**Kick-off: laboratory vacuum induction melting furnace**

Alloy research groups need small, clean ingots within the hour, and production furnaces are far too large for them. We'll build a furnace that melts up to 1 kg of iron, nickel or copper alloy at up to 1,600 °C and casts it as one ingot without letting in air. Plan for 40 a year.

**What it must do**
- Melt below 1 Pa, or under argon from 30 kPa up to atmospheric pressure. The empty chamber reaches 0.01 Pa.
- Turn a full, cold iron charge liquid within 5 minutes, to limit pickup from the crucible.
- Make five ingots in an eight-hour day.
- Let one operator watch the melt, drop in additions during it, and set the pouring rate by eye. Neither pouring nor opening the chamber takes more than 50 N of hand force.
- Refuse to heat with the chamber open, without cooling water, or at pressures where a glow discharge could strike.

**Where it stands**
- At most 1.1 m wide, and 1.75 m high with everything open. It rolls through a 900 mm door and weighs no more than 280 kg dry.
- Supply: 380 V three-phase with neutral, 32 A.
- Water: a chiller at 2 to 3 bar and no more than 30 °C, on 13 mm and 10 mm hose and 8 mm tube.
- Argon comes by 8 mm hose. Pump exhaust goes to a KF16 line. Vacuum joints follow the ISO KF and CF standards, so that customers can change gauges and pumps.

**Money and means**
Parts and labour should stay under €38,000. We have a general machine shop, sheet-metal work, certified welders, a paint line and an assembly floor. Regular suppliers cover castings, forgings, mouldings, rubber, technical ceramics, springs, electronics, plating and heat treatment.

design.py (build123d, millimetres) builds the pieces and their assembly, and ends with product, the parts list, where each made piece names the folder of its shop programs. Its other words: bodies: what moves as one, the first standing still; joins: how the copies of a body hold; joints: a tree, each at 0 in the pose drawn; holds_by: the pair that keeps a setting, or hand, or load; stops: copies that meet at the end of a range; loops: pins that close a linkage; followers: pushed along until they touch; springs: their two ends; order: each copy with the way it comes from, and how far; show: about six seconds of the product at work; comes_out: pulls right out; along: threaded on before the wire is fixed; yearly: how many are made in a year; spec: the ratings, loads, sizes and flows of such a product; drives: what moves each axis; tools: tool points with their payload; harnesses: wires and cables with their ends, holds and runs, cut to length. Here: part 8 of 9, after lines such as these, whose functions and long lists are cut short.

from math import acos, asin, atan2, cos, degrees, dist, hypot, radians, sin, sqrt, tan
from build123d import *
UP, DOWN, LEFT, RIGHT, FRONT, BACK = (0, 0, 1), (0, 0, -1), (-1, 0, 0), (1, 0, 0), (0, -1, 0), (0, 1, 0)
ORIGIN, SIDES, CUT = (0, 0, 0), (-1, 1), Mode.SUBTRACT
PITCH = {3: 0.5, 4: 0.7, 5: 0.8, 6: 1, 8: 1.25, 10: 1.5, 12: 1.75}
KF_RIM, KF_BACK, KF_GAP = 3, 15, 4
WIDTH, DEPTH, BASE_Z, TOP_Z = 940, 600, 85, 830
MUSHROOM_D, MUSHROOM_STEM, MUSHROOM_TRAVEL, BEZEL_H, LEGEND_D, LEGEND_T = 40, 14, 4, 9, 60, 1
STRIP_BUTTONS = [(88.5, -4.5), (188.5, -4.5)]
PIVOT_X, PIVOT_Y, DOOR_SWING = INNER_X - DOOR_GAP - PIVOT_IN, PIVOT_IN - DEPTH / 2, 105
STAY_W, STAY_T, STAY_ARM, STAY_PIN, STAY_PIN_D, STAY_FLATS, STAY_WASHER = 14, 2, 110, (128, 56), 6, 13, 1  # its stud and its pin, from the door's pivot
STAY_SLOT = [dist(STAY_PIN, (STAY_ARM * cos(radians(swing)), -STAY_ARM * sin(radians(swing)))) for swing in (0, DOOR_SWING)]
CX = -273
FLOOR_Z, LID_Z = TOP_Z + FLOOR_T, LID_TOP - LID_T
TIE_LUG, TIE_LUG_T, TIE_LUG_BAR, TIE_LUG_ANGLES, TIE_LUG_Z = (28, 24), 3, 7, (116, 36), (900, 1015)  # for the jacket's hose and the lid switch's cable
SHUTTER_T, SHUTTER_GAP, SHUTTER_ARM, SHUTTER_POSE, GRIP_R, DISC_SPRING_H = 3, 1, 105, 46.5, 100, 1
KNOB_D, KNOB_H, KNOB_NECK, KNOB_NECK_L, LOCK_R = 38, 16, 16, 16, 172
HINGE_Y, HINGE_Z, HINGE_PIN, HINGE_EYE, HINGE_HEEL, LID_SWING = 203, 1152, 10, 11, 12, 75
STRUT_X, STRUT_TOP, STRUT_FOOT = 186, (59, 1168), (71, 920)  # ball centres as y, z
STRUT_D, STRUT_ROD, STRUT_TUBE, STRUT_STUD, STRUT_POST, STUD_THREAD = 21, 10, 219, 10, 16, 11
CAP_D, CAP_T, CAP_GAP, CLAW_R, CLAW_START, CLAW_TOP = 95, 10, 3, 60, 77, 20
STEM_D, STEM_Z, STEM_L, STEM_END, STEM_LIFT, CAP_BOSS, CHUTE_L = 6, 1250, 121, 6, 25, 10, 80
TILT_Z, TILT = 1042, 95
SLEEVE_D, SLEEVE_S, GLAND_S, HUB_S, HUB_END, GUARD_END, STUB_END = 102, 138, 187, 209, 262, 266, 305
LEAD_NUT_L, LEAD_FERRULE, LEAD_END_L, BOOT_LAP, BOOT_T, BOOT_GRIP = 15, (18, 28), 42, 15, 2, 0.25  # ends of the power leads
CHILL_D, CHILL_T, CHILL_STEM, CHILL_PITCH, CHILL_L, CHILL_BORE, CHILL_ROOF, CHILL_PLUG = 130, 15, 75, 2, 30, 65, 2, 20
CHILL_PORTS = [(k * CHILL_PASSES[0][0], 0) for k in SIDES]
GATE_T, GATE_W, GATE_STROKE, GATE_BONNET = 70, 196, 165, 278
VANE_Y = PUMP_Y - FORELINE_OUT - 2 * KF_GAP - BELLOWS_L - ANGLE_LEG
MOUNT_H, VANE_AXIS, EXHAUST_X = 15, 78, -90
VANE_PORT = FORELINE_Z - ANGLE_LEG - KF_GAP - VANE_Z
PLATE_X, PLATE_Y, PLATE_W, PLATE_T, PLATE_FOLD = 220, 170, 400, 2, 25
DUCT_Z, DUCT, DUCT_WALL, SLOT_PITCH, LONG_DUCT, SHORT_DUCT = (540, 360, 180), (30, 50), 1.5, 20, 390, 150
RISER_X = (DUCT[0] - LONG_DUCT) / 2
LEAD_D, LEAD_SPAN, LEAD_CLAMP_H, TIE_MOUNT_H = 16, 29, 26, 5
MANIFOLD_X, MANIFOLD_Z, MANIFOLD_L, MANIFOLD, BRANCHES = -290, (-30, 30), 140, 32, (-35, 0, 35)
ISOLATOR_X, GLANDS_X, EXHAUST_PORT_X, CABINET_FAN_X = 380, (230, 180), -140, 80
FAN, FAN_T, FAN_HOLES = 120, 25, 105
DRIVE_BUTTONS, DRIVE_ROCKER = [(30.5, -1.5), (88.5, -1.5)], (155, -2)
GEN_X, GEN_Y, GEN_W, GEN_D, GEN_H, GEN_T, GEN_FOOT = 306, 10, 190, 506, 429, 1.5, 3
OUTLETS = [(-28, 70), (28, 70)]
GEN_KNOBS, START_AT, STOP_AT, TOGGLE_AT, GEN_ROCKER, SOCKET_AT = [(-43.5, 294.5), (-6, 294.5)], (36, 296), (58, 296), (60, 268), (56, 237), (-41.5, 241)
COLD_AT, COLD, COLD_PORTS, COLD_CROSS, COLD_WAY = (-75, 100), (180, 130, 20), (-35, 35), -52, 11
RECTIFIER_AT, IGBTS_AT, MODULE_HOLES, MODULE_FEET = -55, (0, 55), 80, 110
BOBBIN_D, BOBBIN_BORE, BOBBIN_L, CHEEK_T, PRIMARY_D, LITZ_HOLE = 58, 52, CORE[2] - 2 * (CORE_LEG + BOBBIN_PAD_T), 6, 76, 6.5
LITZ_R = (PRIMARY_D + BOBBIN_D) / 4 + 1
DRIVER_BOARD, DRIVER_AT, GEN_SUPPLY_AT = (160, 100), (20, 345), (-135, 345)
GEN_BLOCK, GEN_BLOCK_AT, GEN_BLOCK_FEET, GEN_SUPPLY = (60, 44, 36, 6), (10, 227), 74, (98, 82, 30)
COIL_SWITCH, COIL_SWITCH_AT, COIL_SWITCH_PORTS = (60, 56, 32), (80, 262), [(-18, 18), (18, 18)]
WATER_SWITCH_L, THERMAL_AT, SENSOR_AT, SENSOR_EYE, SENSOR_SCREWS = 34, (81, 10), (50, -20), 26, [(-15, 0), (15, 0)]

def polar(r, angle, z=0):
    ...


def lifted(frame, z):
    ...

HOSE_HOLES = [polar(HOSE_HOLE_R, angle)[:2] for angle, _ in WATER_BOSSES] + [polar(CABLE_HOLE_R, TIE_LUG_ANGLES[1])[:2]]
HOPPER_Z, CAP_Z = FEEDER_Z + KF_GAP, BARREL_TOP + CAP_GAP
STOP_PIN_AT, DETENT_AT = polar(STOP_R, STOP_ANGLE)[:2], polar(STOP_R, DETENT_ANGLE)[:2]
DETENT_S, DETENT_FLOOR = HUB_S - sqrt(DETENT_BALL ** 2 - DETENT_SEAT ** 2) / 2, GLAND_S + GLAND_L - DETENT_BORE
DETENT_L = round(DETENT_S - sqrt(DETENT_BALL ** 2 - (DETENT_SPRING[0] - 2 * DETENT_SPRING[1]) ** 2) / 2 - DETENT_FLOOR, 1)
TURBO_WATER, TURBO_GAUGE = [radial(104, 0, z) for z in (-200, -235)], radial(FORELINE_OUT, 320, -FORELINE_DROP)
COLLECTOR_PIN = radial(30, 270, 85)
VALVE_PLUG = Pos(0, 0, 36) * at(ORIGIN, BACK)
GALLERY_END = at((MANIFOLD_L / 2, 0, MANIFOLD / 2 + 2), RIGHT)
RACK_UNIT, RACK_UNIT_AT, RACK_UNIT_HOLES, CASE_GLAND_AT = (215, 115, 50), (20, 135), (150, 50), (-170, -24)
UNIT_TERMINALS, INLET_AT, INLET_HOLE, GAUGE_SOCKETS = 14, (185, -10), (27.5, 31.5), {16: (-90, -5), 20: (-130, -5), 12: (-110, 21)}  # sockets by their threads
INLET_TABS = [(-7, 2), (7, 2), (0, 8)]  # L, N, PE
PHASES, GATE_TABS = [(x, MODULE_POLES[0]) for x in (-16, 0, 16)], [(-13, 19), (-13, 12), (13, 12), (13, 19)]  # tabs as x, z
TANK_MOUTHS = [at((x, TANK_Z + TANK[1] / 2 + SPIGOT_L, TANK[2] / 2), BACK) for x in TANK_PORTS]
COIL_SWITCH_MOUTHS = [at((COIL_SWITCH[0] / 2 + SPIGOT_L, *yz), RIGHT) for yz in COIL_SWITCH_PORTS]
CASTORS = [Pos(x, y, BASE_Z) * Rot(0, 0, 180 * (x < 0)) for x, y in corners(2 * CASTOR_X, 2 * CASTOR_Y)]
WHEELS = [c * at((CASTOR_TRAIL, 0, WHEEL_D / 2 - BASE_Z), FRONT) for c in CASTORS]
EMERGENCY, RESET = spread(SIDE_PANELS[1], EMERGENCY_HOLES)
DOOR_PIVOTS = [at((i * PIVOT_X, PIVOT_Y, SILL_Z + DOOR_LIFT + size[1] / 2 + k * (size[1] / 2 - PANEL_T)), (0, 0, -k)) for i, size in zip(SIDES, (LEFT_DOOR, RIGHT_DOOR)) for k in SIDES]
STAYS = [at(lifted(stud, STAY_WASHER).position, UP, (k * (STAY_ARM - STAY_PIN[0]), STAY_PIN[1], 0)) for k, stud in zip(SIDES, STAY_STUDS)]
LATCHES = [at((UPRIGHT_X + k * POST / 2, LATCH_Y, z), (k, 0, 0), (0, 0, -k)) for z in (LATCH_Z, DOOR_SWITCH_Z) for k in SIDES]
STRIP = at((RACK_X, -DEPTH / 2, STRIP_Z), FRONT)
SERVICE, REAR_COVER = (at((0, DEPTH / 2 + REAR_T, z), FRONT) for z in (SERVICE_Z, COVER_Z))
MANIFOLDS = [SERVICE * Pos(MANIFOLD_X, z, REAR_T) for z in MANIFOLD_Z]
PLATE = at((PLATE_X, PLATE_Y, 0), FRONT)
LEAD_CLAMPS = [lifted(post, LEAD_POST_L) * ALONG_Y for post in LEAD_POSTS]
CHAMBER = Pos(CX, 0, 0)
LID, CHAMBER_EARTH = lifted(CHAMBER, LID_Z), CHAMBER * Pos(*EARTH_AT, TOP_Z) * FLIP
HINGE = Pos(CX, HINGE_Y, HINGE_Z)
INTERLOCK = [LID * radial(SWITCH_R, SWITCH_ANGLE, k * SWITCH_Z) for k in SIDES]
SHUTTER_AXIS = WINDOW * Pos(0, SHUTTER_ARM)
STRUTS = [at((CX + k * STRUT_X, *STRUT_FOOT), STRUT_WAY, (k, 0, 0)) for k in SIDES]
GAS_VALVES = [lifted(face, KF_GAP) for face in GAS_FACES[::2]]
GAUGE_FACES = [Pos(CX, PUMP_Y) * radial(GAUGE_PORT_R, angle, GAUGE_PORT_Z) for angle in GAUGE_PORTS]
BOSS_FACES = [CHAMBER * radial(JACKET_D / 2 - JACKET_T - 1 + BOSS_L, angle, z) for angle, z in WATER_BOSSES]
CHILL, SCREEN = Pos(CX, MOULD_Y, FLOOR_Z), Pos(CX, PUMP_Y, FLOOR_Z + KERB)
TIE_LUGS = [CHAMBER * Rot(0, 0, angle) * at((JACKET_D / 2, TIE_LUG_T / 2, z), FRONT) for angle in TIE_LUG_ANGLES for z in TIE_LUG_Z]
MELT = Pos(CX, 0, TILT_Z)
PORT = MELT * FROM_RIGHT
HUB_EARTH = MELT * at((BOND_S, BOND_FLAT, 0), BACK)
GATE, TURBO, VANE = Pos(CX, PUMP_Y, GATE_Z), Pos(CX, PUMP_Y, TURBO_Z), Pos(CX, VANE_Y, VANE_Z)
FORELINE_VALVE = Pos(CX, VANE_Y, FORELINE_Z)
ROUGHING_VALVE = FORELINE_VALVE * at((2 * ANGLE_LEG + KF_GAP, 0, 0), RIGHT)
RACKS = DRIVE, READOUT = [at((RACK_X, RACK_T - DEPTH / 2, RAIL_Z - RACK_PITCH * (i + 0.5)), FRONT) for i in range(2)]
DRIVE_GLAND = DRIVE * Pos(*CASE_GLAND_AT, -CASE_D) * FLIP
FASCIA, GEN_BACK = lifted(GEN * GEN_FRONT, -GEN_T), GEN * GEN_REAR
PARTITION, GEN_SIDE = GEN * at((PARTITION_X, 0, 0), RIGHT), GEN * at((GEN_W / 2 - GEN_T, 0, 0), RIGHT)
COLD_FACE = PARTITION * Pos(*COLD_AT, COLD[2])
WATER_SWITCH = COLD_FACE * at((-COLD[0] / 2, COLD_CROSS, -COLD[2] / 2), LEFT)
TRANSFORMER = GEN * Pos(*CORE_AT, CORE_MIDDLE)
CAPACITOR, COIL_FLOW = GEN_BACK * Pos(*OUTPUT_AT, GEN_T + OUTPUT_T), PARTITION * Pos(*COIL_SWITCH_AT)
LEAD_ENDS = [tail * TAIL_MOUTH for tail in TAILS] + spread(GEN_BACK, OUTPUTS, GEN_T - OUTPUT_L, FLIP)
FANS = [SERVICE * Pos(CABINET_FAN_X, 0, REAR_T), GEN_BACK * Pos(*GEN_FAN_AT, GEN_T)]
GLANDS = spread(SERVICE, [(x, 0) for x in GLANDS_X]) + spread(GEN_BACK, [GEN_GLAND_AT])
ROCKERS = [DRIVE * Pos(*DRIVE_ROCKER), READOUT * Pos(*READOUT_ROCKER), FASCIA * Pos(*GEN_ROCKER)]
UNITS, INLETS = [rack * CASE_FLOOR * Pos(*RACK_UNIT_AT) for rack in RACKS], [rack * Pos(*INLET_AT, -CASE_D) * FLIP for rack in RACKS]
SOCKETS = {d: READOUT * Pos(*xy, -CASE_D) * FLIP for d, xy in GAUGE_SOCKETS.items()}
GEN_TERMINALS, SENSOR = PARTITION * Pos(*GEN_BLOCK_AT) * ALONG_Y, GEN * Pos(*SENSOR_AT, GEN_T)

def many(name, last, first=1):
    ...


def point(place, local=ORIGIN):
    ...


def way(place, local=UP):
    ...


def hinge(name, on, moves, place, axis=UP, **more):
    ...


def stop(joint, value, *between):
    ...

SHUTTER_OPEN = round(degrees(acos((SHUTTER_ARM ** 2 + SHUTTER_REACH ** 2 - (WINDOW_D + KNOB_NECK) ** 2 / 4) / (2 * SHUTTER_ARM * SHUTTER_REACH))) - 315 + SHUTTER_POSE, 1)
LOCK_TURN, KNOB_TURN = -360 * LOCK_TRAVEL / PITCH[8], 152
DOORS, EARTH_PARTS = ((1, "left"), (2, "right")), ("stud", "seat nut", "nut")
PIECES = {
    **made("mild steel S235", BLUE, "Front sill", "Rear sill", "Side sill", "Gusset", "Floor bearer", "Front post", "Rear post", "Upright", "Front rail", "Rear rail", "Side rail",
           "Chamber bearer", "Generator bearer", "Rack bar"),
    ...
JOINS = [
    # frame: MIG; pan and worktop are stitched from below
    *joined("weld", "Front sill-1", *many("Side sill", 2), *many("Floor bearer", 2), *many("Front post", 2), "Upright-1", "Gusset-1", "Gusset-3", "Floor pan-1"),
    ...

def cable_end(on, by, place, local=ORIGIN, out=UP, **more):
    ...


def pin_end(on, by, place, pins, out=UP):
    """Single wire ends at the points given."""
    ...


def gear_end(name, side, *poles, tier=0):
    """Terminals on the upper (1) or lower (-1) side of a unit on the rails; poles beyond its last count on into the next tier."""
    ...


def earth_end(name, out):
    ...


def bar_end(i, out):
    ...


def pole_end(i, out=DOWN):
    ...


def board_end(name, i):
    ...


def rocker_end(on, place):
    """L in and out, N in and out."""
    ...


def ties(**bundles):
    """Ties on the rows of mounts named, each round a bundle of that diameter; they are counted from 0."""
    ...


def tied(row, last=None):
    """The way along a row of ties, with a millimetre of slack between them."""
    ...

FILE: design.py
def lug_ties(first, side, d):
    """Ties on one side of two lugs of the jacket."""
    beside = (TIE_LUG[0] - TIE_LUG_BAR / 2, 0, (TIE_LUG_T + side * (TIE_LUG_T + d)) / 2)
    return {f"lug {k}": {"tie": f"Tie lug-{first + k}", "at": point(TIE_LUGS[first + k - 1], beside), "along": UP} for k in range(2)}


def cable(kind, start, first_pin, end, amps, **colours):
    less = {"N": min(amps, 3), "PE": 0}
    return {"kind": kind, **COAXES.get(kind, {}), "from": start, "to": end, "cores": [[net, str(first_pin + i), str(i + 1), colour, less.get(net, amps)] for i, (net, colour) in enumerate(colours.items())]}


def wires(start, end, nets, size, amps, first_pin=1, colour=None):
    """Single wires from pin to pin of two ends; "-" skips a pin at the start."""
    pins = [(i, net) for i, net in enumerate(nets.split(), first_pin) if net != "-"]
    return [[net, f"{start}.{i}", f"{end}.{k}", f"{size} {WIRE_COLOURS.get(net, colour or SIGNAL_COLOURS[i - 1])}", 0 if net == "PE" else amps] for k, (i, net) in enumerate(pins, 1)]


def lead(name, after, start, end, nets, size, amps, *run, cover=None, **holds):
    via = ["start", *run, "end"]
    return {"name": name, "after": after, "ends": {"start": start, "end": end}, "holds": ties(**holds), "runs": [{"via": via, "cover": cover} if cover else via],
            "wires": wires("start", "end", nets, size, amps)}


def cord(name, after, start, end, kind, amps, cores, *run, **holds):
    return {"name": name, "after": after, "ends": {"start": start, "end": end}, "holds": holds, "runs": [["start", *run, "end"]], "cables": [cable(kind, "start", 1, "end", amps, **cores)]}


def gland(i):
    return {"by": f"Cable gland-{i}", "at": point(GLANDS[i - 1], (0, 0, -9)), "along": BACK}


def ducted(name, start, end, nets, size, amps, lane, depth, *lengths, colour="black"):
    """Panel wires, dressed through the nearest slots and along a lane of the ducts; from one duct to another they take the riser, tied as far as its middle."""
    (a, za), (b, zb) = [(SLOT_PITCH * round((e["at"][0] - PLATE_X) / SLOT_PITCH), min(DUCT_Z, key=lambda z: abs(z - e["at"][2]))) for e in (start, end)]
    into, out = (a, za - 26 * start["out"][2]), (b, zb - 26 * end["out"][2])

    def run(first, length, route, last, z, **cover):
        duct = {"in": DUCT_NAMES[DUCT_Z.index(z)]} if abs(route[0][0] - route[-1][0]) > length / 2 else {}
        return {"via": [first, length, *[point(PLATE, (*xz, depth)) for xz in route], last], "dressed": True, **duct, **cover}

    harness = {"name": name, "after": "Mains terminals-1", "ends": {"start": start, "end": end}, "wires": wires("start", "end", nets, size, amps, colour=colour)}
    if za == zb:
        slant = 5 * (abs(a - b) == SLOT_PITCH)
        return {**harness, "runs": [run("start", lengths[0], [into, *[(a, za + lane + slant), (b, za + lane - slant)] * (a != b), out], "end", za)]}
    return {**harness, "holds": {"riser": {"at": point(PLATE, (RISER_X, (za + zb) / 2, depth)), "along": UP}},
            "runs": [run("start", lengths[0], [into, (a, za + lane), (RISER_X, za + lane)], "riser", za, cover="ties"), run("riser", lengths[1], [(RISER_X, zb + lane), (b, zb + lane), out], "end", zb)]}


def control(name, start, poles, nets, amps, *lay):
    return ducted(name, start, gear_end("Control terminals-1", 1, *poles), nets, "0.5 mm2 600 V", amps, *lay, colour="blue")


def rack_mains(i, unit, stud, *lengths):
    ends = {"inlet": pin_end(f"Mains inlet-{i}", "spade 6.3", INLETS[i - 1], [(x, y, -29) for x, y in INLET_TABS], DOWN), "switch": rocker_end(f"Rack switch frame-{i}", ROCKERS[i - 1]),
            "unit": cable_end(unit, "ferrule", UNITS[i - 1], (UNIT_END, 0, 13), RIGHT, row=BACK, pitch=8), "stud": earth_end(stud, FRONT)}
    return {"name": f"{stud.title()} mains", "after": f"Unit screw-{4 * i}", "ends": ends, "holds": {"knot": {"at": point(RACKS[i - 1], (185, -15, -100)), "along": FRONT}},
            "runs": [{"via": [end, length, "knot"], "cover": "sleeve"} for end, length in zip(ends, lengths)], "wires": switched("inlet", "unit", 2)}


def switched(source, load, amps, earth="0.75 mm2"):
    """L and N through the rocker switch, PE by way of the stud, which it reaches in the size of the thickest mains wire in the case."""
    return [["L", f"{source}.1", "switch.1", "0.75 mm2 brown", amps], ["L_ON", "switch.2", f"{load}.1", "0.75 mm2 brown", amps],
            ["N", f"{source}.2", "switch.3", "0.75 mm2 blue", amps], ["N_ON", "switch.4", f"{load}.2", "0.75 mm2 blue", amps],
            ["PE", f"{source}.3", "stud.1", f"{earth} green-yellow"], ["PE", "stud.1", f"{load}.3", "0.75 mm2 green-yellow"]]


def hose(name, kind, d, start, end, *run, **more):
    return {"name": name, "after": "Rear screw-1", "ends": {"start": start, "end": end}, "runs": [["start", *run, "end"]], "cables": [{"kind": kind, "d": d, "from": "start", "to": "end"}], **more}


def water_hose(name, branch, end, *run, **holds):
    start = cable_end(f"Branch fitting-{branch + 1}", "fitting", MANIFOLDS[branch // 3], (BRANCHES[branch % 3], 0, MANIFOLD + 20))
    return hose(name, "PU hose 8x6", 8, start, end, *run, holds=holds)


def power_lead(i, side, *run):
    """Leaves the hub away from the lever, in a bow that gives the slack for the tilt, and runs beside its fellow on two posts behind the cabinet."""
    ends = {name: cable_end(f"Lead end-{k}", "mould", LEAD_ENDS[k - 1], (0, 0, LEAD_END_L)) for name, k in (("start", i), ("end", i + 2))}
    holds = {f"clamp {k}": {"by": f"Lead clamp-{k}", "at": point(LEAD_CLAMPS[k - 1], (side * LEAD_SPAN / 2, 0, LEAD_CLAMP_H / 2)), "along": RIGHT} for k in (1, 2)}
    return {"name": f"Power lead {i}", "after": "@generator", "ends": ends, "holds": holds, "runs": [["start", *run, "end"]],
            "cables": [{"kind": "water-cooled lead, 50 mm2 copper rope in black rubber hose", "d": LEAD_D, "from": "start", "to": "end", "amps": 665}]}


JACKET_ENDS = [cable_end(f"Jacket elbow-{i}", "fitting", face, (0, -24, 14), FRONT) for i, face in enumerate(BOSS_FACES, 1)]
CHILL_ENDS = [cable_end(f"Branch fitting-{i}", "fitting", CHILL, (*xy, -CHILL_L - 20), DOWN) for i, xy in enumerate(CHILL_PORTS, 7)]
TURBO_ENDS = [cable_end(f"Branch fitting-{i}", "fitting", TURBO * port, (0, 0, 20)) for i, port in enumerate(TURBO_WATER, 9)]
MOTOR_CORES = {"U": "brown", "V": "black", "W": "grey", "PE": "green-yellow"}
MAINS_CORES = {"L1": "brown", "L2": "black", "L3": "grey", "N": "blue", "PE": "green-yellow"}
GENERATOR_CORES = {"T1": "brown", "T2": "black", "T3": "grey", "N": "blue", "PE": "green-yellow"}  # the phases behind the contactor
CORD_CORES = {"L": "brown", "N": "blue", "PE": "green-yellow"}
COAXES, COAX_CORES = {"RG178 coax": {"d": 1.8}, "RG174 coax": {"d": 2.8}}, {"COLLECTOR": "white", "GND": "black"}  # core and screen
SIGNAL_COLOURS = ("black", "grey", "yellow", "violet", "pink", "brown", "orange", "black")
WIRE_COLOURS = {**MAINS_CORES, **GENERATOR_CORES, **CORD_CORES, **MOTOR_CORES, "P24": "red", "+24V": "red", "+5V": "orange", "GND": "white"}
UNIT_END, GEN_SUPPLY_TOP, GEN_WIRED = RACK_UNIT[0] / 2 + UNIT_TERMINALS, PARTITION * Pos(*GEN_SUPPLY_AT, GEN_SUPPLY[2]), "Pole screw-1"
GEN_POLES = {net: (10 * i - 25, 12, GEN_BLOCK[2]) for i, net in enumerate([*MAINS_CORES, "L"])}
DUCT_NAMES, FAN_LEAD, ALONG_LUGS = [*many("Duct", 2), "Short duct-1"], (-40, 45, FAN_T), ["lug 0", TIE_LUG_Z[1] - TIE_LUG_Z[0] + 1, "lug 1"]
HARNESSES = [
    power_lead(1, -1, 1000, [15, 300, 1000], [-110, 490, 880], [-210, 490, 740], "clamp 1", 286, "clamp 2", 370, [410, 435, 810]),
    power_lead(2, 1, 1000, [15, 290, 965], [-120, 460, 860], [-225, 470, 720], "clamp 1", 286, "clamp 2", 460, [440, 440, 810]),
    water_hose("Jacket feed", 0, JACKET_ENDS[0], 210, [-326, 190, 750], point(CHAMBER, (*HOSE_HOLES[0], TOP_Z))),
    water_hose("Chill feed", 1, CHILL_ENDS[0], 465, [-315, 180, 712], [-378, 100, 714], [-372, -5, 716], [-325, -70, 730]),
    water_hose("Pump feed", 2, TURBO_ENDS[1], 120, "feed 0", 395, [-150, 180, 480], [-95, 115, 385], **ties(feed=8)),
    water_hose("Jacket return", 3, JACKET_ENDS[1], 210, [-350, 185, 775], point(CHAMBER, (*HOSE_HOLES[1], TOP_Z)), *ALONG_LUGS, 77, **lug_ties(1, -1, 8)),
    water_hose("Chill return", 4, CHILL_ENDS[1], 490, [-250, 180, 745], [-168, 100, 714], [-174, -5, 716], [-221, -70, 730]),
    water_hose("Pump return", 5, TURBO_ENDS[0], 195, [-215, 192, 735], "back 0", 340, [-135, 170, 510], [-100, 115, 420], **ties(back=8)),
    hose("Exhaust hose", "PVC hose 16x12", 16, cable_end("Mist filter-1", "fitting", VANE, (EXHAUST_X, 0, VANE_PORT + KF_GAP + 128)),
         cable_end("Exhaust port-1", "fitting", SERVICE, (EXHAUST_PORT_X, 0, 36)), 875, [-330, -165, 555], [-200, -100, 560], [-100, 50, 540], [-100, 180, 580], [-130, 198, 680]),
    {"name": "Control cables", "after": "Latch screw-2",
     "ends": {"block": gear_end("Control terminals-1", -1, *range(1, 26), *range(36, 46), *range(48, 52)),
              "gate": cable_end("Gate valve body-1", "M12 5", GATE, (510, 0, 35)),
              "fan": cable_end("Fan frame-1", "lead", FANS[0], FAN_LEAD),
              "flow": cable_end("Flow switch-1", "M12 4", MANIFOLDS[1] * GALLERY_END, (0, 0, 60)),
              "lid": cable_end("Lid switch-1", "lead", INTERLOCK[0], (0, -5.5, 8), FRONT),
              **{f"{side} door": cable_end(f"Door switch-{i}", "lead", LATCHES[i + 1], (0, 30, 11), BACK) for i, side in DOORS},
              "valve": cable_end("Foreline valve-1", "lead", FORELINE_VALVE, (14, -40, 70), RIGHT),
              "roughing": cable_end("Roughing valve-1", "lead", ROUGHING_VALVE, (0, -40, 85)),
              "vacuum": cable_end("Vacuum switch-1", "M12 5", GAUGE_FACES[2], (0, 0, KF_GAP + 80), exit=BACK),
              "foreline": cable_end("Foreline switch-1", "M12 3", TURBO * TURBO_GAUGE, (0, 0, KF_GAP + 80), exit=DOWN),
              **{name: cable_end(f"Lit button-{i + 3}", "solder", STRIP, (*STRIP_BUTTONS[i], -28), DOWN, row=RIGHT, pitch=3) for i, name in enumerate(("pump button", "gate button"))}},
     "holds": {**ties(trunk=23, floor=17, riser=15.5, upright=15.5, buttons=11.5, strip=11, gate=6, flow=6), **lug_ties(3, 1, 6)},
     "runs": [*[{"via": via, "cover": "ties"} for via in (["block", 172, [160, 108, 175], *tied("trunk"), 142, *tied("riser")],
                                                           ["trunk 1", 145, *tied("floor"), 130, *tied("upright"), 101, *tied("buttons"), 150, [-45, -247, 555], *tied("strip", 2)])],
              ["riser 4", 130, [15, 160, 755], *tied("gate"), 145, "gate"], ["riser 4", 135, "fan"], ["riser 4", 150, "flow 0", 100, "flow"],
              ["riser 4", 150, "vacuum"], ["riser 4", 265, [-60, 150, 770], point(CHAMBER, (*HOSE_HOLES[2], TOP_Z)), *ALONG_LUGS, 175, point(CHAMBER, polar(176, 22, 1100)), "lid"],
              ["upright 1", 170, [-25, -205, 365], "roughing"], ["floor 0", 300, "foreline"],
              ["upright 1", 120, [-95, -212, 355], "left door"], ["upright 1", 115, [-45, -212, 355], "right door"], ["buttons 0", 245, [-130, -235, 475], "valve"],
              ["strip 2", 115, [255, -245, 556], "pump button"], ["strip 2", 111, "strip 3", 130, [355, -245, 556], "gate button"]],
     "cables": [cable("5x0.5 cable", "block", 1, "gate", 1, GATE_A="brown", GATE_B="white", P24="blue", OPEN="black", SHUT="grey"),
                cable("2x0.5 cable", "block", 6, "fan", 0.25, P24="red", GND="black"),
                cable("4x0.5 cable", "block", 8, "flow", 0.1, P24="brown", NO_FLOW="white", GND="blue", FLOW="black"),
                cable("2x0.5 cable", "block", 12, "left door", 0.1, FLOW="brown", DOOR="blue"),
                cable("2x0.5 cable", "block", 14, "right door", 0.1, DOOR="brown", DOORS="blue"),
                cable("2x0.5 cable", "block", 16, "valve", 0.5, BACKING="brown", GND="blue"),
                cable("4x0.5 cable", "block", 18, "pump button", 0.1, P24="brown", PUMP_KEY="black", PUMP="white", GND="blue"),
                cable("4x0.5 cable", "block", 22, "gate button", 0.1, P24="brown", GATE_KEY="black", GATE_LAMP="white", GND="blue"),
                cable("4x0.5 cable", "block", 26, "lid", 0.05, LID_A1="brown", LID_A2="white", LID_B1="blue", LID_B2="black"),
                cable("2x0.5 cable", "block", 30, "roughing", 0.5, ROUGH="brown", GND="blue"),
                cable("5x0.5 cable", "block", 32, "vacuum", 0.1, P24="brown", DOORS="white", GND="blue", LOW="black", ENABLE="grey"),
                cable("3x0.5 cable", "block", 37, "foreline", 0.1, P24="brown", GND="blue", FORE="black")]},
    {"name": "Emergency stop cables", "after": "Latch screw-2",
     "ends": {"relay": gear_end("Safety relay-1", 1, 1, 2, 3, 4, 6, 7, tier=4),
              "stop": cable_end("Emergency stop body-1", "ferrule", EMERGENCY, (0, -7, LEGEND_T - 30), FRONT, row=BACK, pitch=3.5),
              "reset": cable_end("Reset button-1", "ferrule", RESET, (0, -9.5, -22), FRONT, row=BACK, pitch=4)},
     "holds": ties(relay=11, side=11),
     "runs": [{"via": ["relay", 140, [425, 100, 538], "relay 0", 150, "side 0"], "cover": "ties"}, ["side 0", 125, "reset"], ["side 0", 150, "stop"]],
     "cables": [cable("4x0.5 cable", "relay", 1, "stop", 0.05, S11="brown", S12="white", S21="blue", S22="black"), cable("2x0.5 cable", "relay", 5, "reset", 0.05, S33="brown", S34="blue")]},

    # feeders
    cord("Mains cable", "Rear screw-1", {"by": "open", "at": [GLANDS_X[0], 520, 8], "out": FRONT},
         cable_end("Isolator body-1", "ferrule", SERVICE, (ISOLATOR_X - 30, 0, 68), LEFT, row=UP, pitch=12), "5x6 cable", 27, MAINS_CORES,
         845, [GLANDS_X[0], 415, 120], [GLANDS_X[0], 392, 620], "gland", 165, gland=gland(1)),
    cord("Feeder", "Rear screw-1", cable_end("Isolator body-1", "ferrule", SERVICE, (ISOLATOR_X, -35, 55), FRONT, row=RIGHT, pitch=11), gear_end("Mains terminals-1", -1, *range(9, 14)),
         "5x6 cable", 27, MAINS_CORES, 150, *tied("feeder"), 445, [362, 262, 260], [362, 212, 166], **ties(feeder=15)),
    cord("Generator cable", "@generator", gear_end("Mains terminals-1", -1, *range(4, 9)), pin_end("Generator terminals-1", "ferrule", GEN_TERMINALS, [(x, -y, z) for x, y, z in GEN_POLES.values()][:5]),
         "5x6 cable", 24, GENERATOR_CORES, 465, [318, 212, 166], [300, 262, 260], "generator 0", 345, [195, 215, 660], "out", 545, [225, 390, 730], [305, 390, 805], [305, 380, 990], "into", 295, [345, 90, 1060],
         out=gland(2), into=gland(3), **ties(generator=15)),
    cord("Vane pump cable", "Rear screw-1", gear_end("Load terminals-1", -1, 1, 2, 3, 4), cable_end("Vane pump case-1", "lead", VANE, (180, 0, 160), RIGHT), "4x1 cable", 1.1, MOTOR_CORES,
         145, *tied("mains"), 150, *tied("motor"), 270, [-25, VANE_Y, 235], **ties(mains=7, motor=7)),
    {"name": "Rack cords", "after": "Rack screw-3",
     "ends": {"block": gear_end("Load terminals-1", -1, *range(5, 11)), **{name: cable_end(f"Mains inlet-{i}", "C13", INLETS[i - 1], (0, 5, 2.5), row=RIGHT) for i, name in ((1, "drive"), (2, "readout"))}},
     "holds": ties(cords=11, rack=11),
     "runs": [{"via": ["block", 145, *tied("cords"), 145, *tied("rack")], "cover": "ties"}, ["rack 3", 350, [410, 130, 705], "drive"], ["rack 3", 275, [410, 130, 625], "readout"]],
     "cables": [cable("3x0.75 cable", "block", 1, "readout", 0.3, **CORD_CORES), cable("3x0.75 cable", "block", 4, "drive", 2, L_PUMP="brown", N="blue", PE="green-yellow")]},

    # earth bonds
    lead("Main earth", "Rear screw-1", cable_end("Isolator body-1", "ferrule", SERVICE, (ISOLATOR_X + 30, -24, 68), RIGHT), bar_end(1, UP), "PE", "6 mm2", 0, 90),
    lead("Service panel earth", "Rear screw-1", bar_end(2, LEFT), earth_end("service panel", RIGHT), "PE", "6 mm2", 0, 145, [402, 266, 605], [415, 272, 655]),
    lead("Switch plate earth", "Plate screw-1", bar_end(3, LEFT), earth_end("switch plate", UP), "PE", "6 mm2", 0, 110),
    lead("Chamber earth", "Chamber earth screw-1", {"on": "Chamber earth screw-1", "by": "ring M5", "at": point(CHAMBER_EARTH), "out": FRONT, "row": DOWN}, earth_end("bearer", BACK), "PE", "6 mm2", 0, 95),
    {**lead("Hub earth", "@generator", {"on": "Hub earth screw-1", "by": "ring M5", "at": point(HUB_EARTH), "out": RIGHT, "row": BACK}, earth_end("hub", UP), "PE", "6 mm2 flex", 0,
            85, "tie", 595, [10, 290, 1000], [0, 400, 930], [-15, 350, 830]),  # its slack hangs beside the lever's sweep
     "holds": {"tie": {"tie": "Lead end-1", "at": point(LEAD_ENDS[0], (-LEAD_FERRULE[0] / 2 - 2.5, 0, 20)), "along": way(LEAD_ENDS[0])}}},
    *[lead(f"{side.title()} door earth", f"Door pivot-{2 * i}", earth_end(f"{side} post", out), earth_end(f"{side} door", DOWN), "PE", "4 mm2 flex", 0, 170, [-355 * out[0], -255, 185])
      for (i, side), out in zip(DOORS, (RIGHT, LEFT))],
    *[lead(f"{side.title()} side earth", "Side screw-8", earth_end(f"{side} side post", DOWN), earth_end(f"{side} side", DOWN), "PE", "4 mm2 flex", 0, 130) for _, side in DOORS],
    lead("Rear cover earth", "Stay nut-2", earth_end("rear post", DOWN), earth_end("rear cover", DOWN), "PE", "6 mm2 flex", 0, 280, [-380, 275, 420]),
    lead("Control plate earth", GEN_WIRED, earth_end("partition", FRONT), earth_end("control plate", LEFT), "PE", "4 mm2 flex", 0, 100),
    lead("Generator cover earth", GEN_WIRED, earth_end("shell", FRONT), earth_end("cover", DOWN), "PE", "6 mm2 flex", 0, 150),

    # switch plate
    ducted("Main feed", gear_end("Mains terminals-1", 1, 9, 10, 11), gear_end("Main breaker-1", -1, 1, 2, 3), "L1 L2 L3", "6 mm2", 27, 0, 16, 104),
    ducted("Generator link", gear_end("Main breaker-1", 1, 1, 2, 3), gear_end("Generator contactor-1", 1, 1, 2, 3), "L1 L2 L3", "6 mm2", 24, 0, 20, 138),
    ducted("Generator feed", gear_end("Generator contactor-1", -1, 1, 2, 3), gear_end("Mains terminals-1", 1, 4, 5, 6), "T1 T2 T3", "6 mm2", 24, 0, 16, 109),
    ducted("Motor feed", gear_end("Mains terminals-1", 1, 9, 10, 11, tier=1), gear_end("Motor breaker-1", -1, 1, 2, 3), "L1 L2 L3", "2.5 mm2", 1.1, 6, 30, 216),
    ducted("Pump link", gear_end("Motor breaker-1", 1, 1, 2, 3), gear_end("Pump contactor-1", 1, 1, 2, 3), "L1 L2 L3", "1.5 mm2", 1.1, 0, 20, 153),
    ducted("Pump phases", gear_end("Pump contactor-1", -1, 1, 2, 3), gear_end("Load terminals-1", 1, 1, 2, 3), "U V W", "1.5 mm2", 1.1, 6, 16, 173),
    ducted("Control feed", gear_end("Mains terminals-1", 1, 1, 2), gear_end("Control breaker-1", -1, 1, 2), "L1 N", "2.5 mm2", 3, 7, 9, 238),
    ducted("Control mains", gear_end("Control breaker-1", 1, 1, 2), gear_end("Load terminals-1", 1, 5, 6), "L N", "1.5 mm2", 3, 0, 8, 231, 346),
    ducted("Supply mains", gear_end("Load terminals-1", 1, 15, 9, 10), gear_end("Control supply-1", 1, 1, 2, 3), "L N PE", "1.5 mm2", 0.7, -7, 8, 367, 167),
    ducted("Converter feed", gear_end("Control breaker-1", 1, 1, tier=1), gear_end("Pump contactor-1", 1, 4), "L", "1.5 mm2", 2, -7, 30, 164),
    ducted("Converter mains", gear_end("Pump contactor-1", -1, 4), gear_end("Load terminals-1", 1, 18), "L_PUMP", "1.5 mm2", 2, -7, 22, 152, colour="brown"),
    control("Supply output", gear_end("Control supply-1", -1, 1, 2), (22, 25), "P24 GND", 5, 7, 22, 216),
    ducted("Safety supply", gear_end("Control supply-1", -1, 1, 2, tier=2), gear_end("Safety relay-1", -1, 1, 2, tier=2), "P24 GND", "0.5 mm2 600 V", 1.5, 6, 44, 340),
    control("Safety circuits", gear_end("Safety relay-1", -1, *range(3, 9), tier=2), (52, 48, 36, 37, 38, 39), "SAFE ENABLE LID_A1 LID_A2 LID_B1 LID_B2", 1, -5, 40, 320),
    ducted("Generator coil", gear_end("Safety relay-1", -1, 1, 2, 3, 4), gear_end("Generator contactor-1", -1, 1, 2, 3, 4, tier=1), "HEAT GND MIRROR_A MIRROR_B", "0.5 mm2 600 V", 0.25, -5, 28, 191, colour="blue"),
    control("Gate drive", gear_end("Logic module-1", 1, *range(1, 7)), (1, 2, 3, 4, 5, 7), "GATE_A GATE_B P24 OPEN SHUT GND", 1, -6, 18, 131),
    control("Sequence", gear_end("Logic module-1", 1, *range(11, 17)), (16, 19, 20, 23, 24, 26), "BACKING PUMP_KEY PUMP GATE_KEY GATE_LAMP SAFE", 1, -5, 32, 196),
    control("Roughing", gear_end("Logic module-1", -1, 1, 2, 3, 4), (40, 45, 33, 51), "ROUGH LOW RUNNING FORE", 0.5, 5, 39, 172, 297),
    control("Breaker contact", gear_end("Motor breaker-1", -1, 1, 2, tier=2), (34, 35), "PUMP RUNNING", 0.1, 0, 36, 177),
    control("Pump coil", gear_end("Pump contactor-1", -1, 1, 2, tier=1), (46, 47), "RUNNING GND", 0.1, 0, 28, 128),

    # rack units
    rack_mains(1, "Pump converter-1", "drive", 85, 75, 60, 70),
    rack_mains(2, "Gauge supply-1", "readout", 85, 65, 60, 70),
    lead("Converter link", "Unit screw-4", board_end("Key", 1), cable_end("Pump converter-1", "ferrule", UNITS[0], (-UNIT_END, -35, 13), LEFT, row=BACK, pitch=4),
         "P24 GND LINK_A LINK_B", "AWG24", 0.2, 95, cover="twisted"),
    {"name": "Drive buttons", "after": "Unit screw-4",
     "ends": {"board": board_end("Key", 2), **{name: cable_end(f"Lit button-{i + 1}", "solder", DRIVE, (*DRIVE_BUTTONS[i], -28), DOWN, row=RIGHT, pitch=3) for i, name in enumerate(("run", "standby"))}},
     "holds": {"knot": {"at": point(DRIVE, (0, 15, -55)), "along": RIGHT}}, "runs": [{"via": ["board", 60, "knot"], "cover": "sleeve"}, ["knot", 50, "run"], ["knot", 110, "standby"]],
     "wires": wires("board", "run", "+24V START GND", "AWG24", 0.02) + wires("board", "standby", "+24V STANDBY GND", "AWG24", 0.02, 4)},
    cord("Molecular pump cable", "Rack screw-1", cable_end("Pump converter-1", "lead", UNITS[0], (-UNIT_END, 0, 13), LEFT),
         cable_end("Molecular pump case-1", "M23 6", TURBO, (75, 0, -275), RIGHT, fitted_in_place=True), "4x1 screened cable", 7, MOTOR_CORES,
         130, "gland", 135, "molecular 0", 410, [-30, 55, 375], gland={"by": "Drive gland-1", "at": point(DRIVE_GLAND, (0, 0, 5)), "along": BACK}, **ties(molecular=7.5)),
    lead("Readout supply", "Unit screw-8", board_end("Readout", 1), cable_end("Gauge supply-1", "ferrule", UNITS[1], (-UNIT_END, -35, 13), LEFT, row=BACK, pitch=4),
         "P24 GND FILAMENT DEGAS EMISSION", "AWG24", 0.25, 115, cover="sleeve"),
    lead("Pirani lead", "Unit screw-8", board_end("Readout", 2), cable_end("Pirani socket-1", "solder", SOCKETS[16], (0, 0, -10), DOWN, row=RIGHT, pitch=2.5),
         "WIRE GND COMPENSATOR GND", "AWG24", 0.03, 130, "bridge 0", 120, cover="twisted", bridge=3.5),
    cord("Collector lead", "Unit screw-8", board_end("Readout", 3), cable_end("Collector socket-1", "solder", SOCKETS[12], (0, 0, -10), DOWN, row=RIGHT, pitch=3),
         "RG178 coax", 0.001, COAX_CORES, 150, "collector 0", 135, **ties(collector=2)),
    lead("Filament lead", "Unit screw-8", cable_end("Gauge supply-1", "ferrule", UNITS[1], (-UNIT_END, 10, 13), LEFT, row=BACK, pitch=6),
         cable_end("Ion socket-1", "solder", SOCKETS[20], (0, 3, -10), DOWN, row=RIGHT, pitch=3.5), "CATHODE_A CATHODE_B GRID_A GRID_B", "AWG20 PTFE", 2, 85, cover="sleeve"),
    cord("Pirani cable", "Rack screw-3", cable_end("Pirani socket-1", "M12 4", SOCKETS[16], (0, 0, 12)), cable_end("Thermal gauge-1", "M12 4", GAUGE_FACES[0], (0, 0, KF_GAP + 80), exit=way(GAUGE_FACES[1])),
         "4x0.25 screened cable", 0.03, {"WIRE": "brown", "GND": "white", "COMPENSATOR": "blue", "RETURN": "black"}, 270, [95, 15, 740], "gauges 0", 125, "ceiling 0", 140, "pirani 0", 320,
         **ties(gauges=6, ceiling=6, pirani=6)),
    cord("Ion gauge cable", "Rack screw-3", cable_end("Ion socket-1", "M17 6", SOCKETS[20], (0, 0, 12)), cable_end("Ionisation gauge-1", "M17 6", GAUGE_FACES[1], (0, 0, KF_GAP + 115), exit=DOWN),
         "5x0.5 screened cable", 2, {"CATHODE_A": "brown", "CATHODE_B": "blue", "GRID_A": "red", "GRID_B": "grey", "GND": "white"}, 465, [55, 30, 570], [-20, -30, 545], [-85, -105, 630]),
    cord("Collector cable", "Rack screw-3", cable_end("Collector socket-1", "BNC", SOCKETS[12], (0, 0, 12)), cable_end("Ionisation gauge-1", "BNC", lifted(GAUGE_FACES[1], KF_GAP) * COLLECTOR_PIN),
         "RG174 coax", 0.001, COAX_CORES, 160, "coax 0", 140, **ties(coax=3)),

    # generator
    *[hose(f"Cold plate {name}", "PU hose 8x6", 8, cable_end(f"Outlet-{i + 1}", "fitting", FASCIA, (*OUTLETS[i], -32), DOWN),
           cable_end(f"Cold plate fitting-{i + 1}", "fitting", COLD_FACE, (COLD_PORTS[i], COLD[1] / 2 + 20, -COLD[2] / 2), BACK), *run, after=GEN_WIRED)
      for i, name, run in ((0, "feed", (250, [278, -168, 960], [262, -145, 1050])), (1, "return", (370, [334, -165, 960], [315, -130, 1055], [262, -58, 1080])))],
    {"name": "Rectifier feed", "after": GEN_WIRED,
     "ends": {"block": pin_end("Generator terminals-1", "ferrule", GEN_TERMINALS, list(GEN_POLES.values())[:3]), **{f"L{i}": pole_end(i) for i in (1, 2, 3)}}, "holds": ties(phases=10),
     "runs": [{"via": ["block", 285, [318, 12, 990], [300, 22, 880], "phases 0"], "cover": "ties"}, ["phases 0", 135, "L1"], ["phases 0", 120, "L2"], ["phases 0", 105, "L3"]],
     "wires": [wire for i in (1, 2, 3) for wire in wires("block", f"L{i}", f"L{i}", "6 mm2", 24, i)]},
    lead("Bridge to capacitor", GEN_WIRED, pole_end(4), pole_end(6, LEFT), "LEG_U", "AWG8 silicone 600 V", 32, 60),
    lead("Capacitor to primary", GEN_WIRED, pole_end(7, RIGHT), cable_end("Primary-1", "lead", TRANSFORMER, (LITZ_R, 0, CHEEK_T - BOBBIN_L / 2), DOWN), "PRIMARY", "AWG8 silicone 600 V", 32,
         275, point(SENSOR, (0, 0, SENSOR_EYE)), [378, 100, 856]),
    lead("Primary to bridge", GEN_WIRED, pole_end(5), cable_end("Primary-1", "lead", TRANSFORMER, (LITZ_R, 0, BOBBIN_L / 2 - CHEEK_T)), "LEG_V", "AWG8 silicone 600 V", 32,
         365, [315, 5, 868], [362, 20, 950], [378, 90, 1010], [372, 150, 1012]),
    *[hose(f"Capacitor hose {i}", "PU hose 8x6", 8, cable_end("Resonant capacitor-1", "fitting", CAPACITOR * start), cable_end("Coil flow switch-1", "fitting", COIL_FLOW * end), length, after=GEN_WIRED)
      for i, (start, end, length) in enumerate(zip(TANK_MOUTHS, COIL_SWITCH_MOUTHS, (135, 175)), 1)],
    {"name": "Generator mains", "after": GEN_WIRED,
     "ends": {"block": pin_end("Generator terminals-1", "ferrule", GEN_TERMINALS, [GEN_POLES[net] for net in CORD_CORES]), "switch": rocker_end("Generator switch frame-1", ROCKERS[2]),
              "supply": cable_end("Generator supply-1", "ferrule", GEN_SUPPLY_TOP, (-40, -25, 0), row=UP, pitch=8), "stud": earth_end("generator", UP)},
     "holds": ties(rocker=9), "runs": [{"via": ["rocker 0", *run], "cover": "sleeve"} for run in ((145, "block"), (190, "switch"), (115, "supply"), (90, "stud"))],
     "wires": switched("block", "supply", 0.3, "6 mm2 flex")},
    *[lead(f"Gates {leg}", GEN_WIRED, {**board_end("Driver", 3 + i), "keyed": "by the length of their leads"}, pin_end(f"IGBT module-{i}", "spade 2.8", COLD_FACE * Pos(IGBTS_AT[i - 1], 53), [(x, 0, z) for x, z in GATE_TABS], BACK),
           f"{leg}_HIGH_G {leg}_HIGH_E - {leg}_LOW_E {leg}_LOW_G", "AWG20 600 V", 0.3, *run, cover="twisted") for i, leg, run in ((1, "U", (320, [290, 30, 1170], [275, -55, 1090])), (2, "V", (260, [285, 40, 1135], [270, -18, 1090])))],
    {"name": "Sensor leads", "after": GEN_WIRED,
     "ends": {"board": board_end("Driver", 3), "current": cable_end("Current sensor-1", "lead", SENSOR, (0, 0, SENSOR_EYE + 20)),
              "heat": pin_end("Thermal switch-1", "spade 4.8", COLD_FACE * Pos(*THERMAL_AT), [(0, 4.5 * k, 20) for k in SIDES]), "water": cable_end("Water switch-1", "lead", WATER_SWITCH, (0, -9, WATER_SWITCH_L - 8), FRONT),
              "coil": cable_end("Coil flow switch-1", "lead", COIL_FLOW, (0, 15, COIL_SWITCH[2]))},
     "holds": ties(sensors=6, water=4.5),
     "runs": [{"via": ["sensors 0", *run], "cover": "twisted"} for run in ((260, "board"), (75, "current"), (125, [345, -10, 912], [322, 16, 932], "heat"), (145, "water 0", 150, "water"),
                                                                            (320, [350, -20, 1060], [320, 60, 1110], "coil"))],
     "wires": wires("board", "current", "CT_A CT_B", "AWG24 600 V", 0.2)
              + [[net, *pins, "AWG24 600 V violet", 0.01] for net, *pins in (("THERMAL", "board.4", "heat.1"), ("COOL", "heat.2", "water.1"), ("WET", "water.2", "coil.1"), ("GND", "coil.2", "board.5"))]},
    lead("Driver supply", GEN_WIRED, board_end("Driver", 1), cable_end("Generator supply-1", "ferrule", GEN_SUPPLY_TOP, (40, 0, 0), row=UP, pitch=8), "P24 GND", "AWG22", 0.5, 70, cover="twisted"),
    lead("Generator fan lead", GEN_WIRED, cable_end("Fan frame-2", "lead", FANS[1], FAN_LEAD), cable_end("Generator supply-1", "ferrule", GEN_SUPPLY_TOP, (40, 28, 0), row=UP, pitch=8),
         "P24 GND", "AWG22", 0.25, 125, *tied("fan"), 120, [275, -65, 1235], fan=3),
    lead("Panel link", GEN_WIRED, board_end("Driver", 2), board_end("Panel", 1), "+24V>P24 GND RUN SET AMPS TRIP HOT GND", "AWG24", 0.25, 120, "link 0", 105, cover="sleeve", link=6),
    {"name": "Knob leads", "after": "Socket screw-1",
     "ends": {"board": board_end("Panel", 2), **{name: cable_end(f"Potentiometer-{i + 1}", "solder", FASCIA, (*GEN_KNOBS[i], -GEN_T - 12), DOWN, row=RIGHT, pitch=5) for i, name in enumerate(("heat", "hold"))}},
     "runs": [["board", 39, "heat"], ["board", 80, "hold"]],
     "wires": wires("board", "heat", "+5V HEAT GND", "AWG24", 0.01) + wires("board", "hold", "+5V HOLD GND", "AWG24", 0.01, 4)},
    {"name": "Button leads", "after": "Socket screw-1",
     "ends": {"board": board_end("Panel", 3), "mode": cable_end("Mode switch-1", "solder", FASCIA, (*TOGGLE_AT, -GEN_T - 12), DOWN, row=RIGHT, pitch=4),
              **{name.lower(): cable_end(f"{name} button-1", "solder", FASCIA, (*xy, -28), DOWN, row=RIGHT, pitch=4) for name, xy in (("Start", START_AT), ("Stop", STOP_AT))}},
     "runs": [["board", 80, "start"], ["board", 60, "stop"], ["board", 95, "mode"]],
     "wires": wires("board", "start", "START GND", "AWG24", 0.01) + wires("board", "stop", "STOP GND", "AWG24", 0.01, 3) + wires("board", "mode", "AUTO GND MANUAL", "AWG24", 0.01, 5)},
    lead("Remote leads", "Socket screw-1", board_end("Panel", 4), cable_end("Remote socket-1", "solder", FASCIA, (*SOCKET_AT, -16), DOWN, row=RIGHT, pitch=4), "+24V WATER +24V PEDAL", "AWG24", 0.01, 135, cover="sleeve"),
]

product = {
    "name": "Vacuum induction melting furnace, 15 kW",
    "yearly": 40,
    "pieces": PIECES,
    "bodies": {
        "frame": [],
        "lid": ["Lid-1", "Lid handle-1", "Hinge knuckle-1", *many("Hinge bush", 2), *many("Lid ball stud", 2), "Dial stem-1", "Dial seal-1", "Dial case-1", "Dial face-1", "Dial hand-1", "Dial glass-1",
                "Sight stub-1", "KF40 ring-1", "KF40 clamp-1", "Sight body-1", "Sight seal-1", "Sight pane-1", "Sight cushion-1", "Sight cap-1",
                "Feeder stub-1", "KF25 ring-1", "KF25 clamp-1", "Hopper cone-1", "Hopper barrel-1", "Hopper rim-1", "Hopper ring-1", "Hopper cap-1", *many("Stem seal", 2), "Stem gland-1",
                "KF25 clamp jaw-1", "KF40 clamp jaw-1", *many("Claw bolt", 3), *many("Claw sleeve", 3), *many("Claw nut", 3), "Lid magnet-1", *many("Interlock screw", 4, 3),
                "Lid shield-1", *many("Shield spacer", 3), *many("Shield screw", 3), "Filler seal-1", "Filler screw-1"],
        "lid knob": ["Lid knob-1"],
        "feeder stem": ["Feeder stem-1", "Feeder plug-1", "Stem clip-1", "Feeder knob-1"],

        "melting set": ["Rotor-1", "Tilt hub-1", *many("Hub screw", 2), "Key screw-1", "Insulator-1", "Insulator seal-1", "Conductor seal-1", "Seal plate-1", *many("Seal plate screw", 2),
                        *many("Conductor", 2), "Earthed terminal-1", "Terminal-1", *many("Terminal plug", 3), *many("Water stub", 2), *many("Lead tail", 2), "Tail sleeve-1",
                        "Outer conductor-1", "Outer conductor seal-1", "Bond screw-1", "Terminal seal-1", *many("Terminal screw", 2),
                        "Hub earth screw-1", *many("Lead end", 2), "Terminal boot-1", "Union tape-1", "Crucible bed-1",
                        "Terminal guard-1", *many("Guard screw", 2), "Tilt lever-1", "Ball knob-1", *many("Coil union", 2), "Coil-1", "Coil sleeve-1", "Cradle-1", *many("Cradle screw", 4),
                        "Base pad-1", *many("Pad screw", 2), "Lead comb-1", *many("Side comb", 2), "Refractory jacket-1", "Crucible felt-1", "Crucible-1", "Rim felt-1", "Retainer-1", *many("Comb screw", 6)],
        "detent ball": ["Detent ball-1"],
        "shutter": ["Shutter-1", "Shutter grip-1", "Grip screw-1"],
        "left door": ["Left door-1", *many("Pivot nut", 2), *many("Pivot washer", 2), *many("Door pivot", 2), *[f"Earth {part}-5" for part in EARTH_PARTS], "Stay stud-1", *many("Stay washer", 2), "Stay nut-1"],
        "right door": ["Right door-1", *many("Pivot nut", 4, 3), *many("Pivot washer", 4, 3), *many("Door pivot", 4, 3), *[f"Earth {part}-6" for part in EARTH_PARTS], "Stay stud-2", *many("Stay washer", 4, 3), "Stay nut-2"],
        "gate": ["Gate-1"],
        "molecular rotor": ["Molecular pump rotor-1"],
        "vane rotor": ["Vane pump rotor-1"],
        "argon plug": ["Gas valve plug-1"],
        "vent plug": ["Gas valve plug-2"],
        "isolator handle": ["Isolator handle-1"],
        "mushroom": ["Emergency stop head-1"],
        **{f"{name.lower()} {i}": [f"{name}-{i}"] for name in ("Gas spring rod", "Fan wheel", "Door stay") for i in (1, 2)},
        **{f"gas spring tube {i}": [f"Gas spring tube-{i}", f"Gas spring end-{i}"] for i in (1, 2)},
        **{f"set knob {i}": [f"Set knob-{i}", f"Potentiometer shaft-{i}"] for i in (1, 2)},
        **{f"{name.lower()} {i}": [f"{name}-{i}"] for name in ("Castor fork", "Castor wheel") for i in range(1, 5)},
    },
    "joins": JOINS,
    "joints": [
        hinge("tilt", "frame", "melting set", lifted(PORT, GLAND_S), range=[0, TILT], holds_by=["Detent ball-1", "Tilt hub-1"]),
        {**hinge("detent", "frame", "detent ball", PORT * Pos(*DETENT_AT, DETENT_S)), "type": "slide", "range": [-1.2, 0]},
        hinge("lid", "frame", "lid", HINGE, LEFT, range=[0, LID_SWING], holds_by=["Gas spring tube-1", "Gas spring rod-1"]),
        {**hinge("lid knob", "lid", "lid knob", CHAMBER * Pos(0, -LOCK_R, LID_Z)), "type": "screw", "pitch": PITCH[8], "range": [LOCK_TURN, 0], "comes_out": True},
        *[joint for i, foot in enumerate(STRUTS, 1) for joint in (
            hinge(f"gas spring foot {i}", "frame", f"gas spring tube {i}", foot, RIGHT),
            {**hinge(f"gas spring {i}", f"gas spring tube {i}", f"gas spring rod {i}", lifted(foot, STRUT_TUBE)), "type": "slide"})],
        {**hinge("feeder", "lid", "feeder stem", lifted(CHAMBER, CAP_Z + CAP_T)), "type": "slide", "range": [0, STEM_LIFT], "holds_by": ["Stem seal-1", "Feeder stem-1"]},
        hinge("shutter", "frame", "shutter", SHUTTER_AXIS, range=[SHUTTER_OPEN, SHUTTER_POSE], holds_by=["Shutter spring-1", "Shutter-1"]),
        hinge("left door", "frame", "left door", DOOR_PIVOTS[0], DOWN, range=[0, DOOR_SWING], holds_by=["Push latch-1", "Left door-1"]),
        hinge("right door", "frame", "right door", DOOR_PIVOTS[2], range=[0, DOOR_SWING], holds_by=["Push latch-2", "Right door-1"]),
        *[hinge(f"stay {i}", f"{side} door", f"door stay {i}", STAYS[i - 1]) for i, side in DOORS],
        {**hinge("gate", "frame", "gate", GATE, RIGHT), "type": "slide", "range": [-GATE_STROKE, 0]},
        hinge("molecular pump", "frame", "molecular rotor", lifted(TURBO, -200)),
        hinge("vane pump", "frame", "vane rotor", lifted(VANE, VANE_AXIS), RIGHT),
        *[hinge(f"{gas} valve", "frame", f"{gas} plug", GAS_VALVES[i - 1] * VALVE_PLUG, DOWN, range=[0, 90], holds_by=[f"Gas valve body-{i}", f"Gas valve plug-{i}"]) for i, gas in ((1, "argon"), (2, "vent"))],
        hinge("main switch", "frame", "isolator handle", SERVICE * Pos(ISOLATOR_X, 0), range=[0, 90], holds_by=["Isolator front-1", "Isolator handle-1"]),
        {**hinge("emergency stop", "frame", "mushroom", EMERGENCY), "type": "slide", "range": [-MUSHROOM_TRAVEL, 0], "holds_by": ["Emergency stop body-1", "Emergency stop head-1"]},
        *[hinge(f"fan {i}", "frame", f"fan wheel {i}", lifted(fan, 10)) for i, fan in enumerate(FANS, 1)],
        *[hinge(f"power knob {i}", "frame", f"set knob {i}", FASCIA * Pos(*xy), range=[-KNOB_TURN, KNOB_TURN], holds_by=[f"Potentiometer-{i}", f"Potentiometer shaft-{i}"]) for i, xy in enumerate(GEN_KNOBS, 1)],
        *[hinge(f"swivel {i}", "frame", f"castor fork {i}", lifted(place, -7)) for i, place in enumerate(CASTORS, 1)],
        *[hinge(f"wheel {i}", f"castor fork {i}", f"castor wheel {i}", place) for i, place in enumerate(WHEELS, 1)],
    ],
    "loops": [{"between": [f"gas spring rod {i}", "lid"], "at": [CX + k * STRUT_X, *STRUT_TOP], "axis": RIGHT} for i, k in enumerate(SIDES, 1)]
             + [{"type": "slot", "between": [f"door stay {i}", "frame"], "at": point(stay, (STAY_SLOT[0], 0, STAY_T / 2)), "axis": UP, "along": way(stay, RIGHT)} for i, stay in enumerate(STAYS, 1)],
    "followers": [{"joint": "detent", "between": ["Detent ball-1", "Tilt hub-1"], "toward": 1}],
    "springs": [{"copy": "Detent spring-1", "from": ["frame", point(PORT, (*DETENT_AT, DETENT_FLOOR))], "to": ["detent ball", point(PORT, (*DETENT_AT, DETENT_FLOOR + DETENT_L))]}],
    "stops": [
        *[stop("tilt", end, "Tilt hub-1", "Stop pin-1") for end in (0, TILT)],
        stop("lid", 0, "Lid-1", "Top flange-1"), stop("lid", LID_SWING, "Hinge knuckle-1", "Hinge fork-1"), stop("lid knob", LOCK_TURN, "Lid knob-1", "Lid-1"),
        stop("feeder", 0, "Feeder plug-1", "Hopper cone-1"), stop("feeder", STEM_LIFT, "Stem clip-1", "Hopper cap-1"),
        *[stop("shutter", end, "Shutter-1", "Clamp knob-1") for end in (SHUTTER_OPEN, SHUTTER_POSE)],
        *[stop("gate", end, "Gate-1", "Gate valve body-1") for end in (-GATE_STROKE, 0)],
        *[stop(f"{side} door", 0, f"{side.title()} door-1", f"Push latch-{i}") for i, side in DOORS],
        *[stop(f"{side} door", DOOR_SWING, f"Door stay-{i}", f"Stay pin-{i}") for i, side in DOORS],
        *[stop(f"{gas} valve", end, f"Gas valve plug-{i}", f"Gas valve body-{i}") for i, gas in ((1, "argon"), (2, "vent")) for end in (0, 90)],
        *[stop("main switch", end, "Isolator handle-1", "Isolator front-1") for end in (0, 90)],
        *[stop("emergency stop", end, "Emergency stop head-1", "Emergency stop body-1") for end in (-MUSHROOM_TRAVEL, 0)],
    ],
    "drives": [
        {"joint": "gate", "by": ["Gate valve body-1", "Gate-1"], "rated": 300, "peak": 500, "speed": 20, "brake": True},
        {"joint": "molecular pump", "by": ["Molecular pump case-1", "Molecular pump rotor-1"], "rated": 0.07, "peak": 0.12, "speed": 216000, "brake": False},
        {"joint": "vane pump", "by": ["Vane pump case-1", "Vane pump rotor-1"], "rated": 2.5, "peak": 5.5, "speed": 8400, "brake": False},
        *[{"joint": f"fan {i}", "by": [f"Fan frame-{i}", f"Fan wheel-{i}"], "rated": 0.012, "peak": 0.02, "speed": 16800, "brake": False} for i in (1, 2)],
    ],
    "harnesses": HARNESSES,
    "tools": [{"on": "Crucible-1", "at": point(MELT, (0, 0, -15)), "payload_kg": 1}],
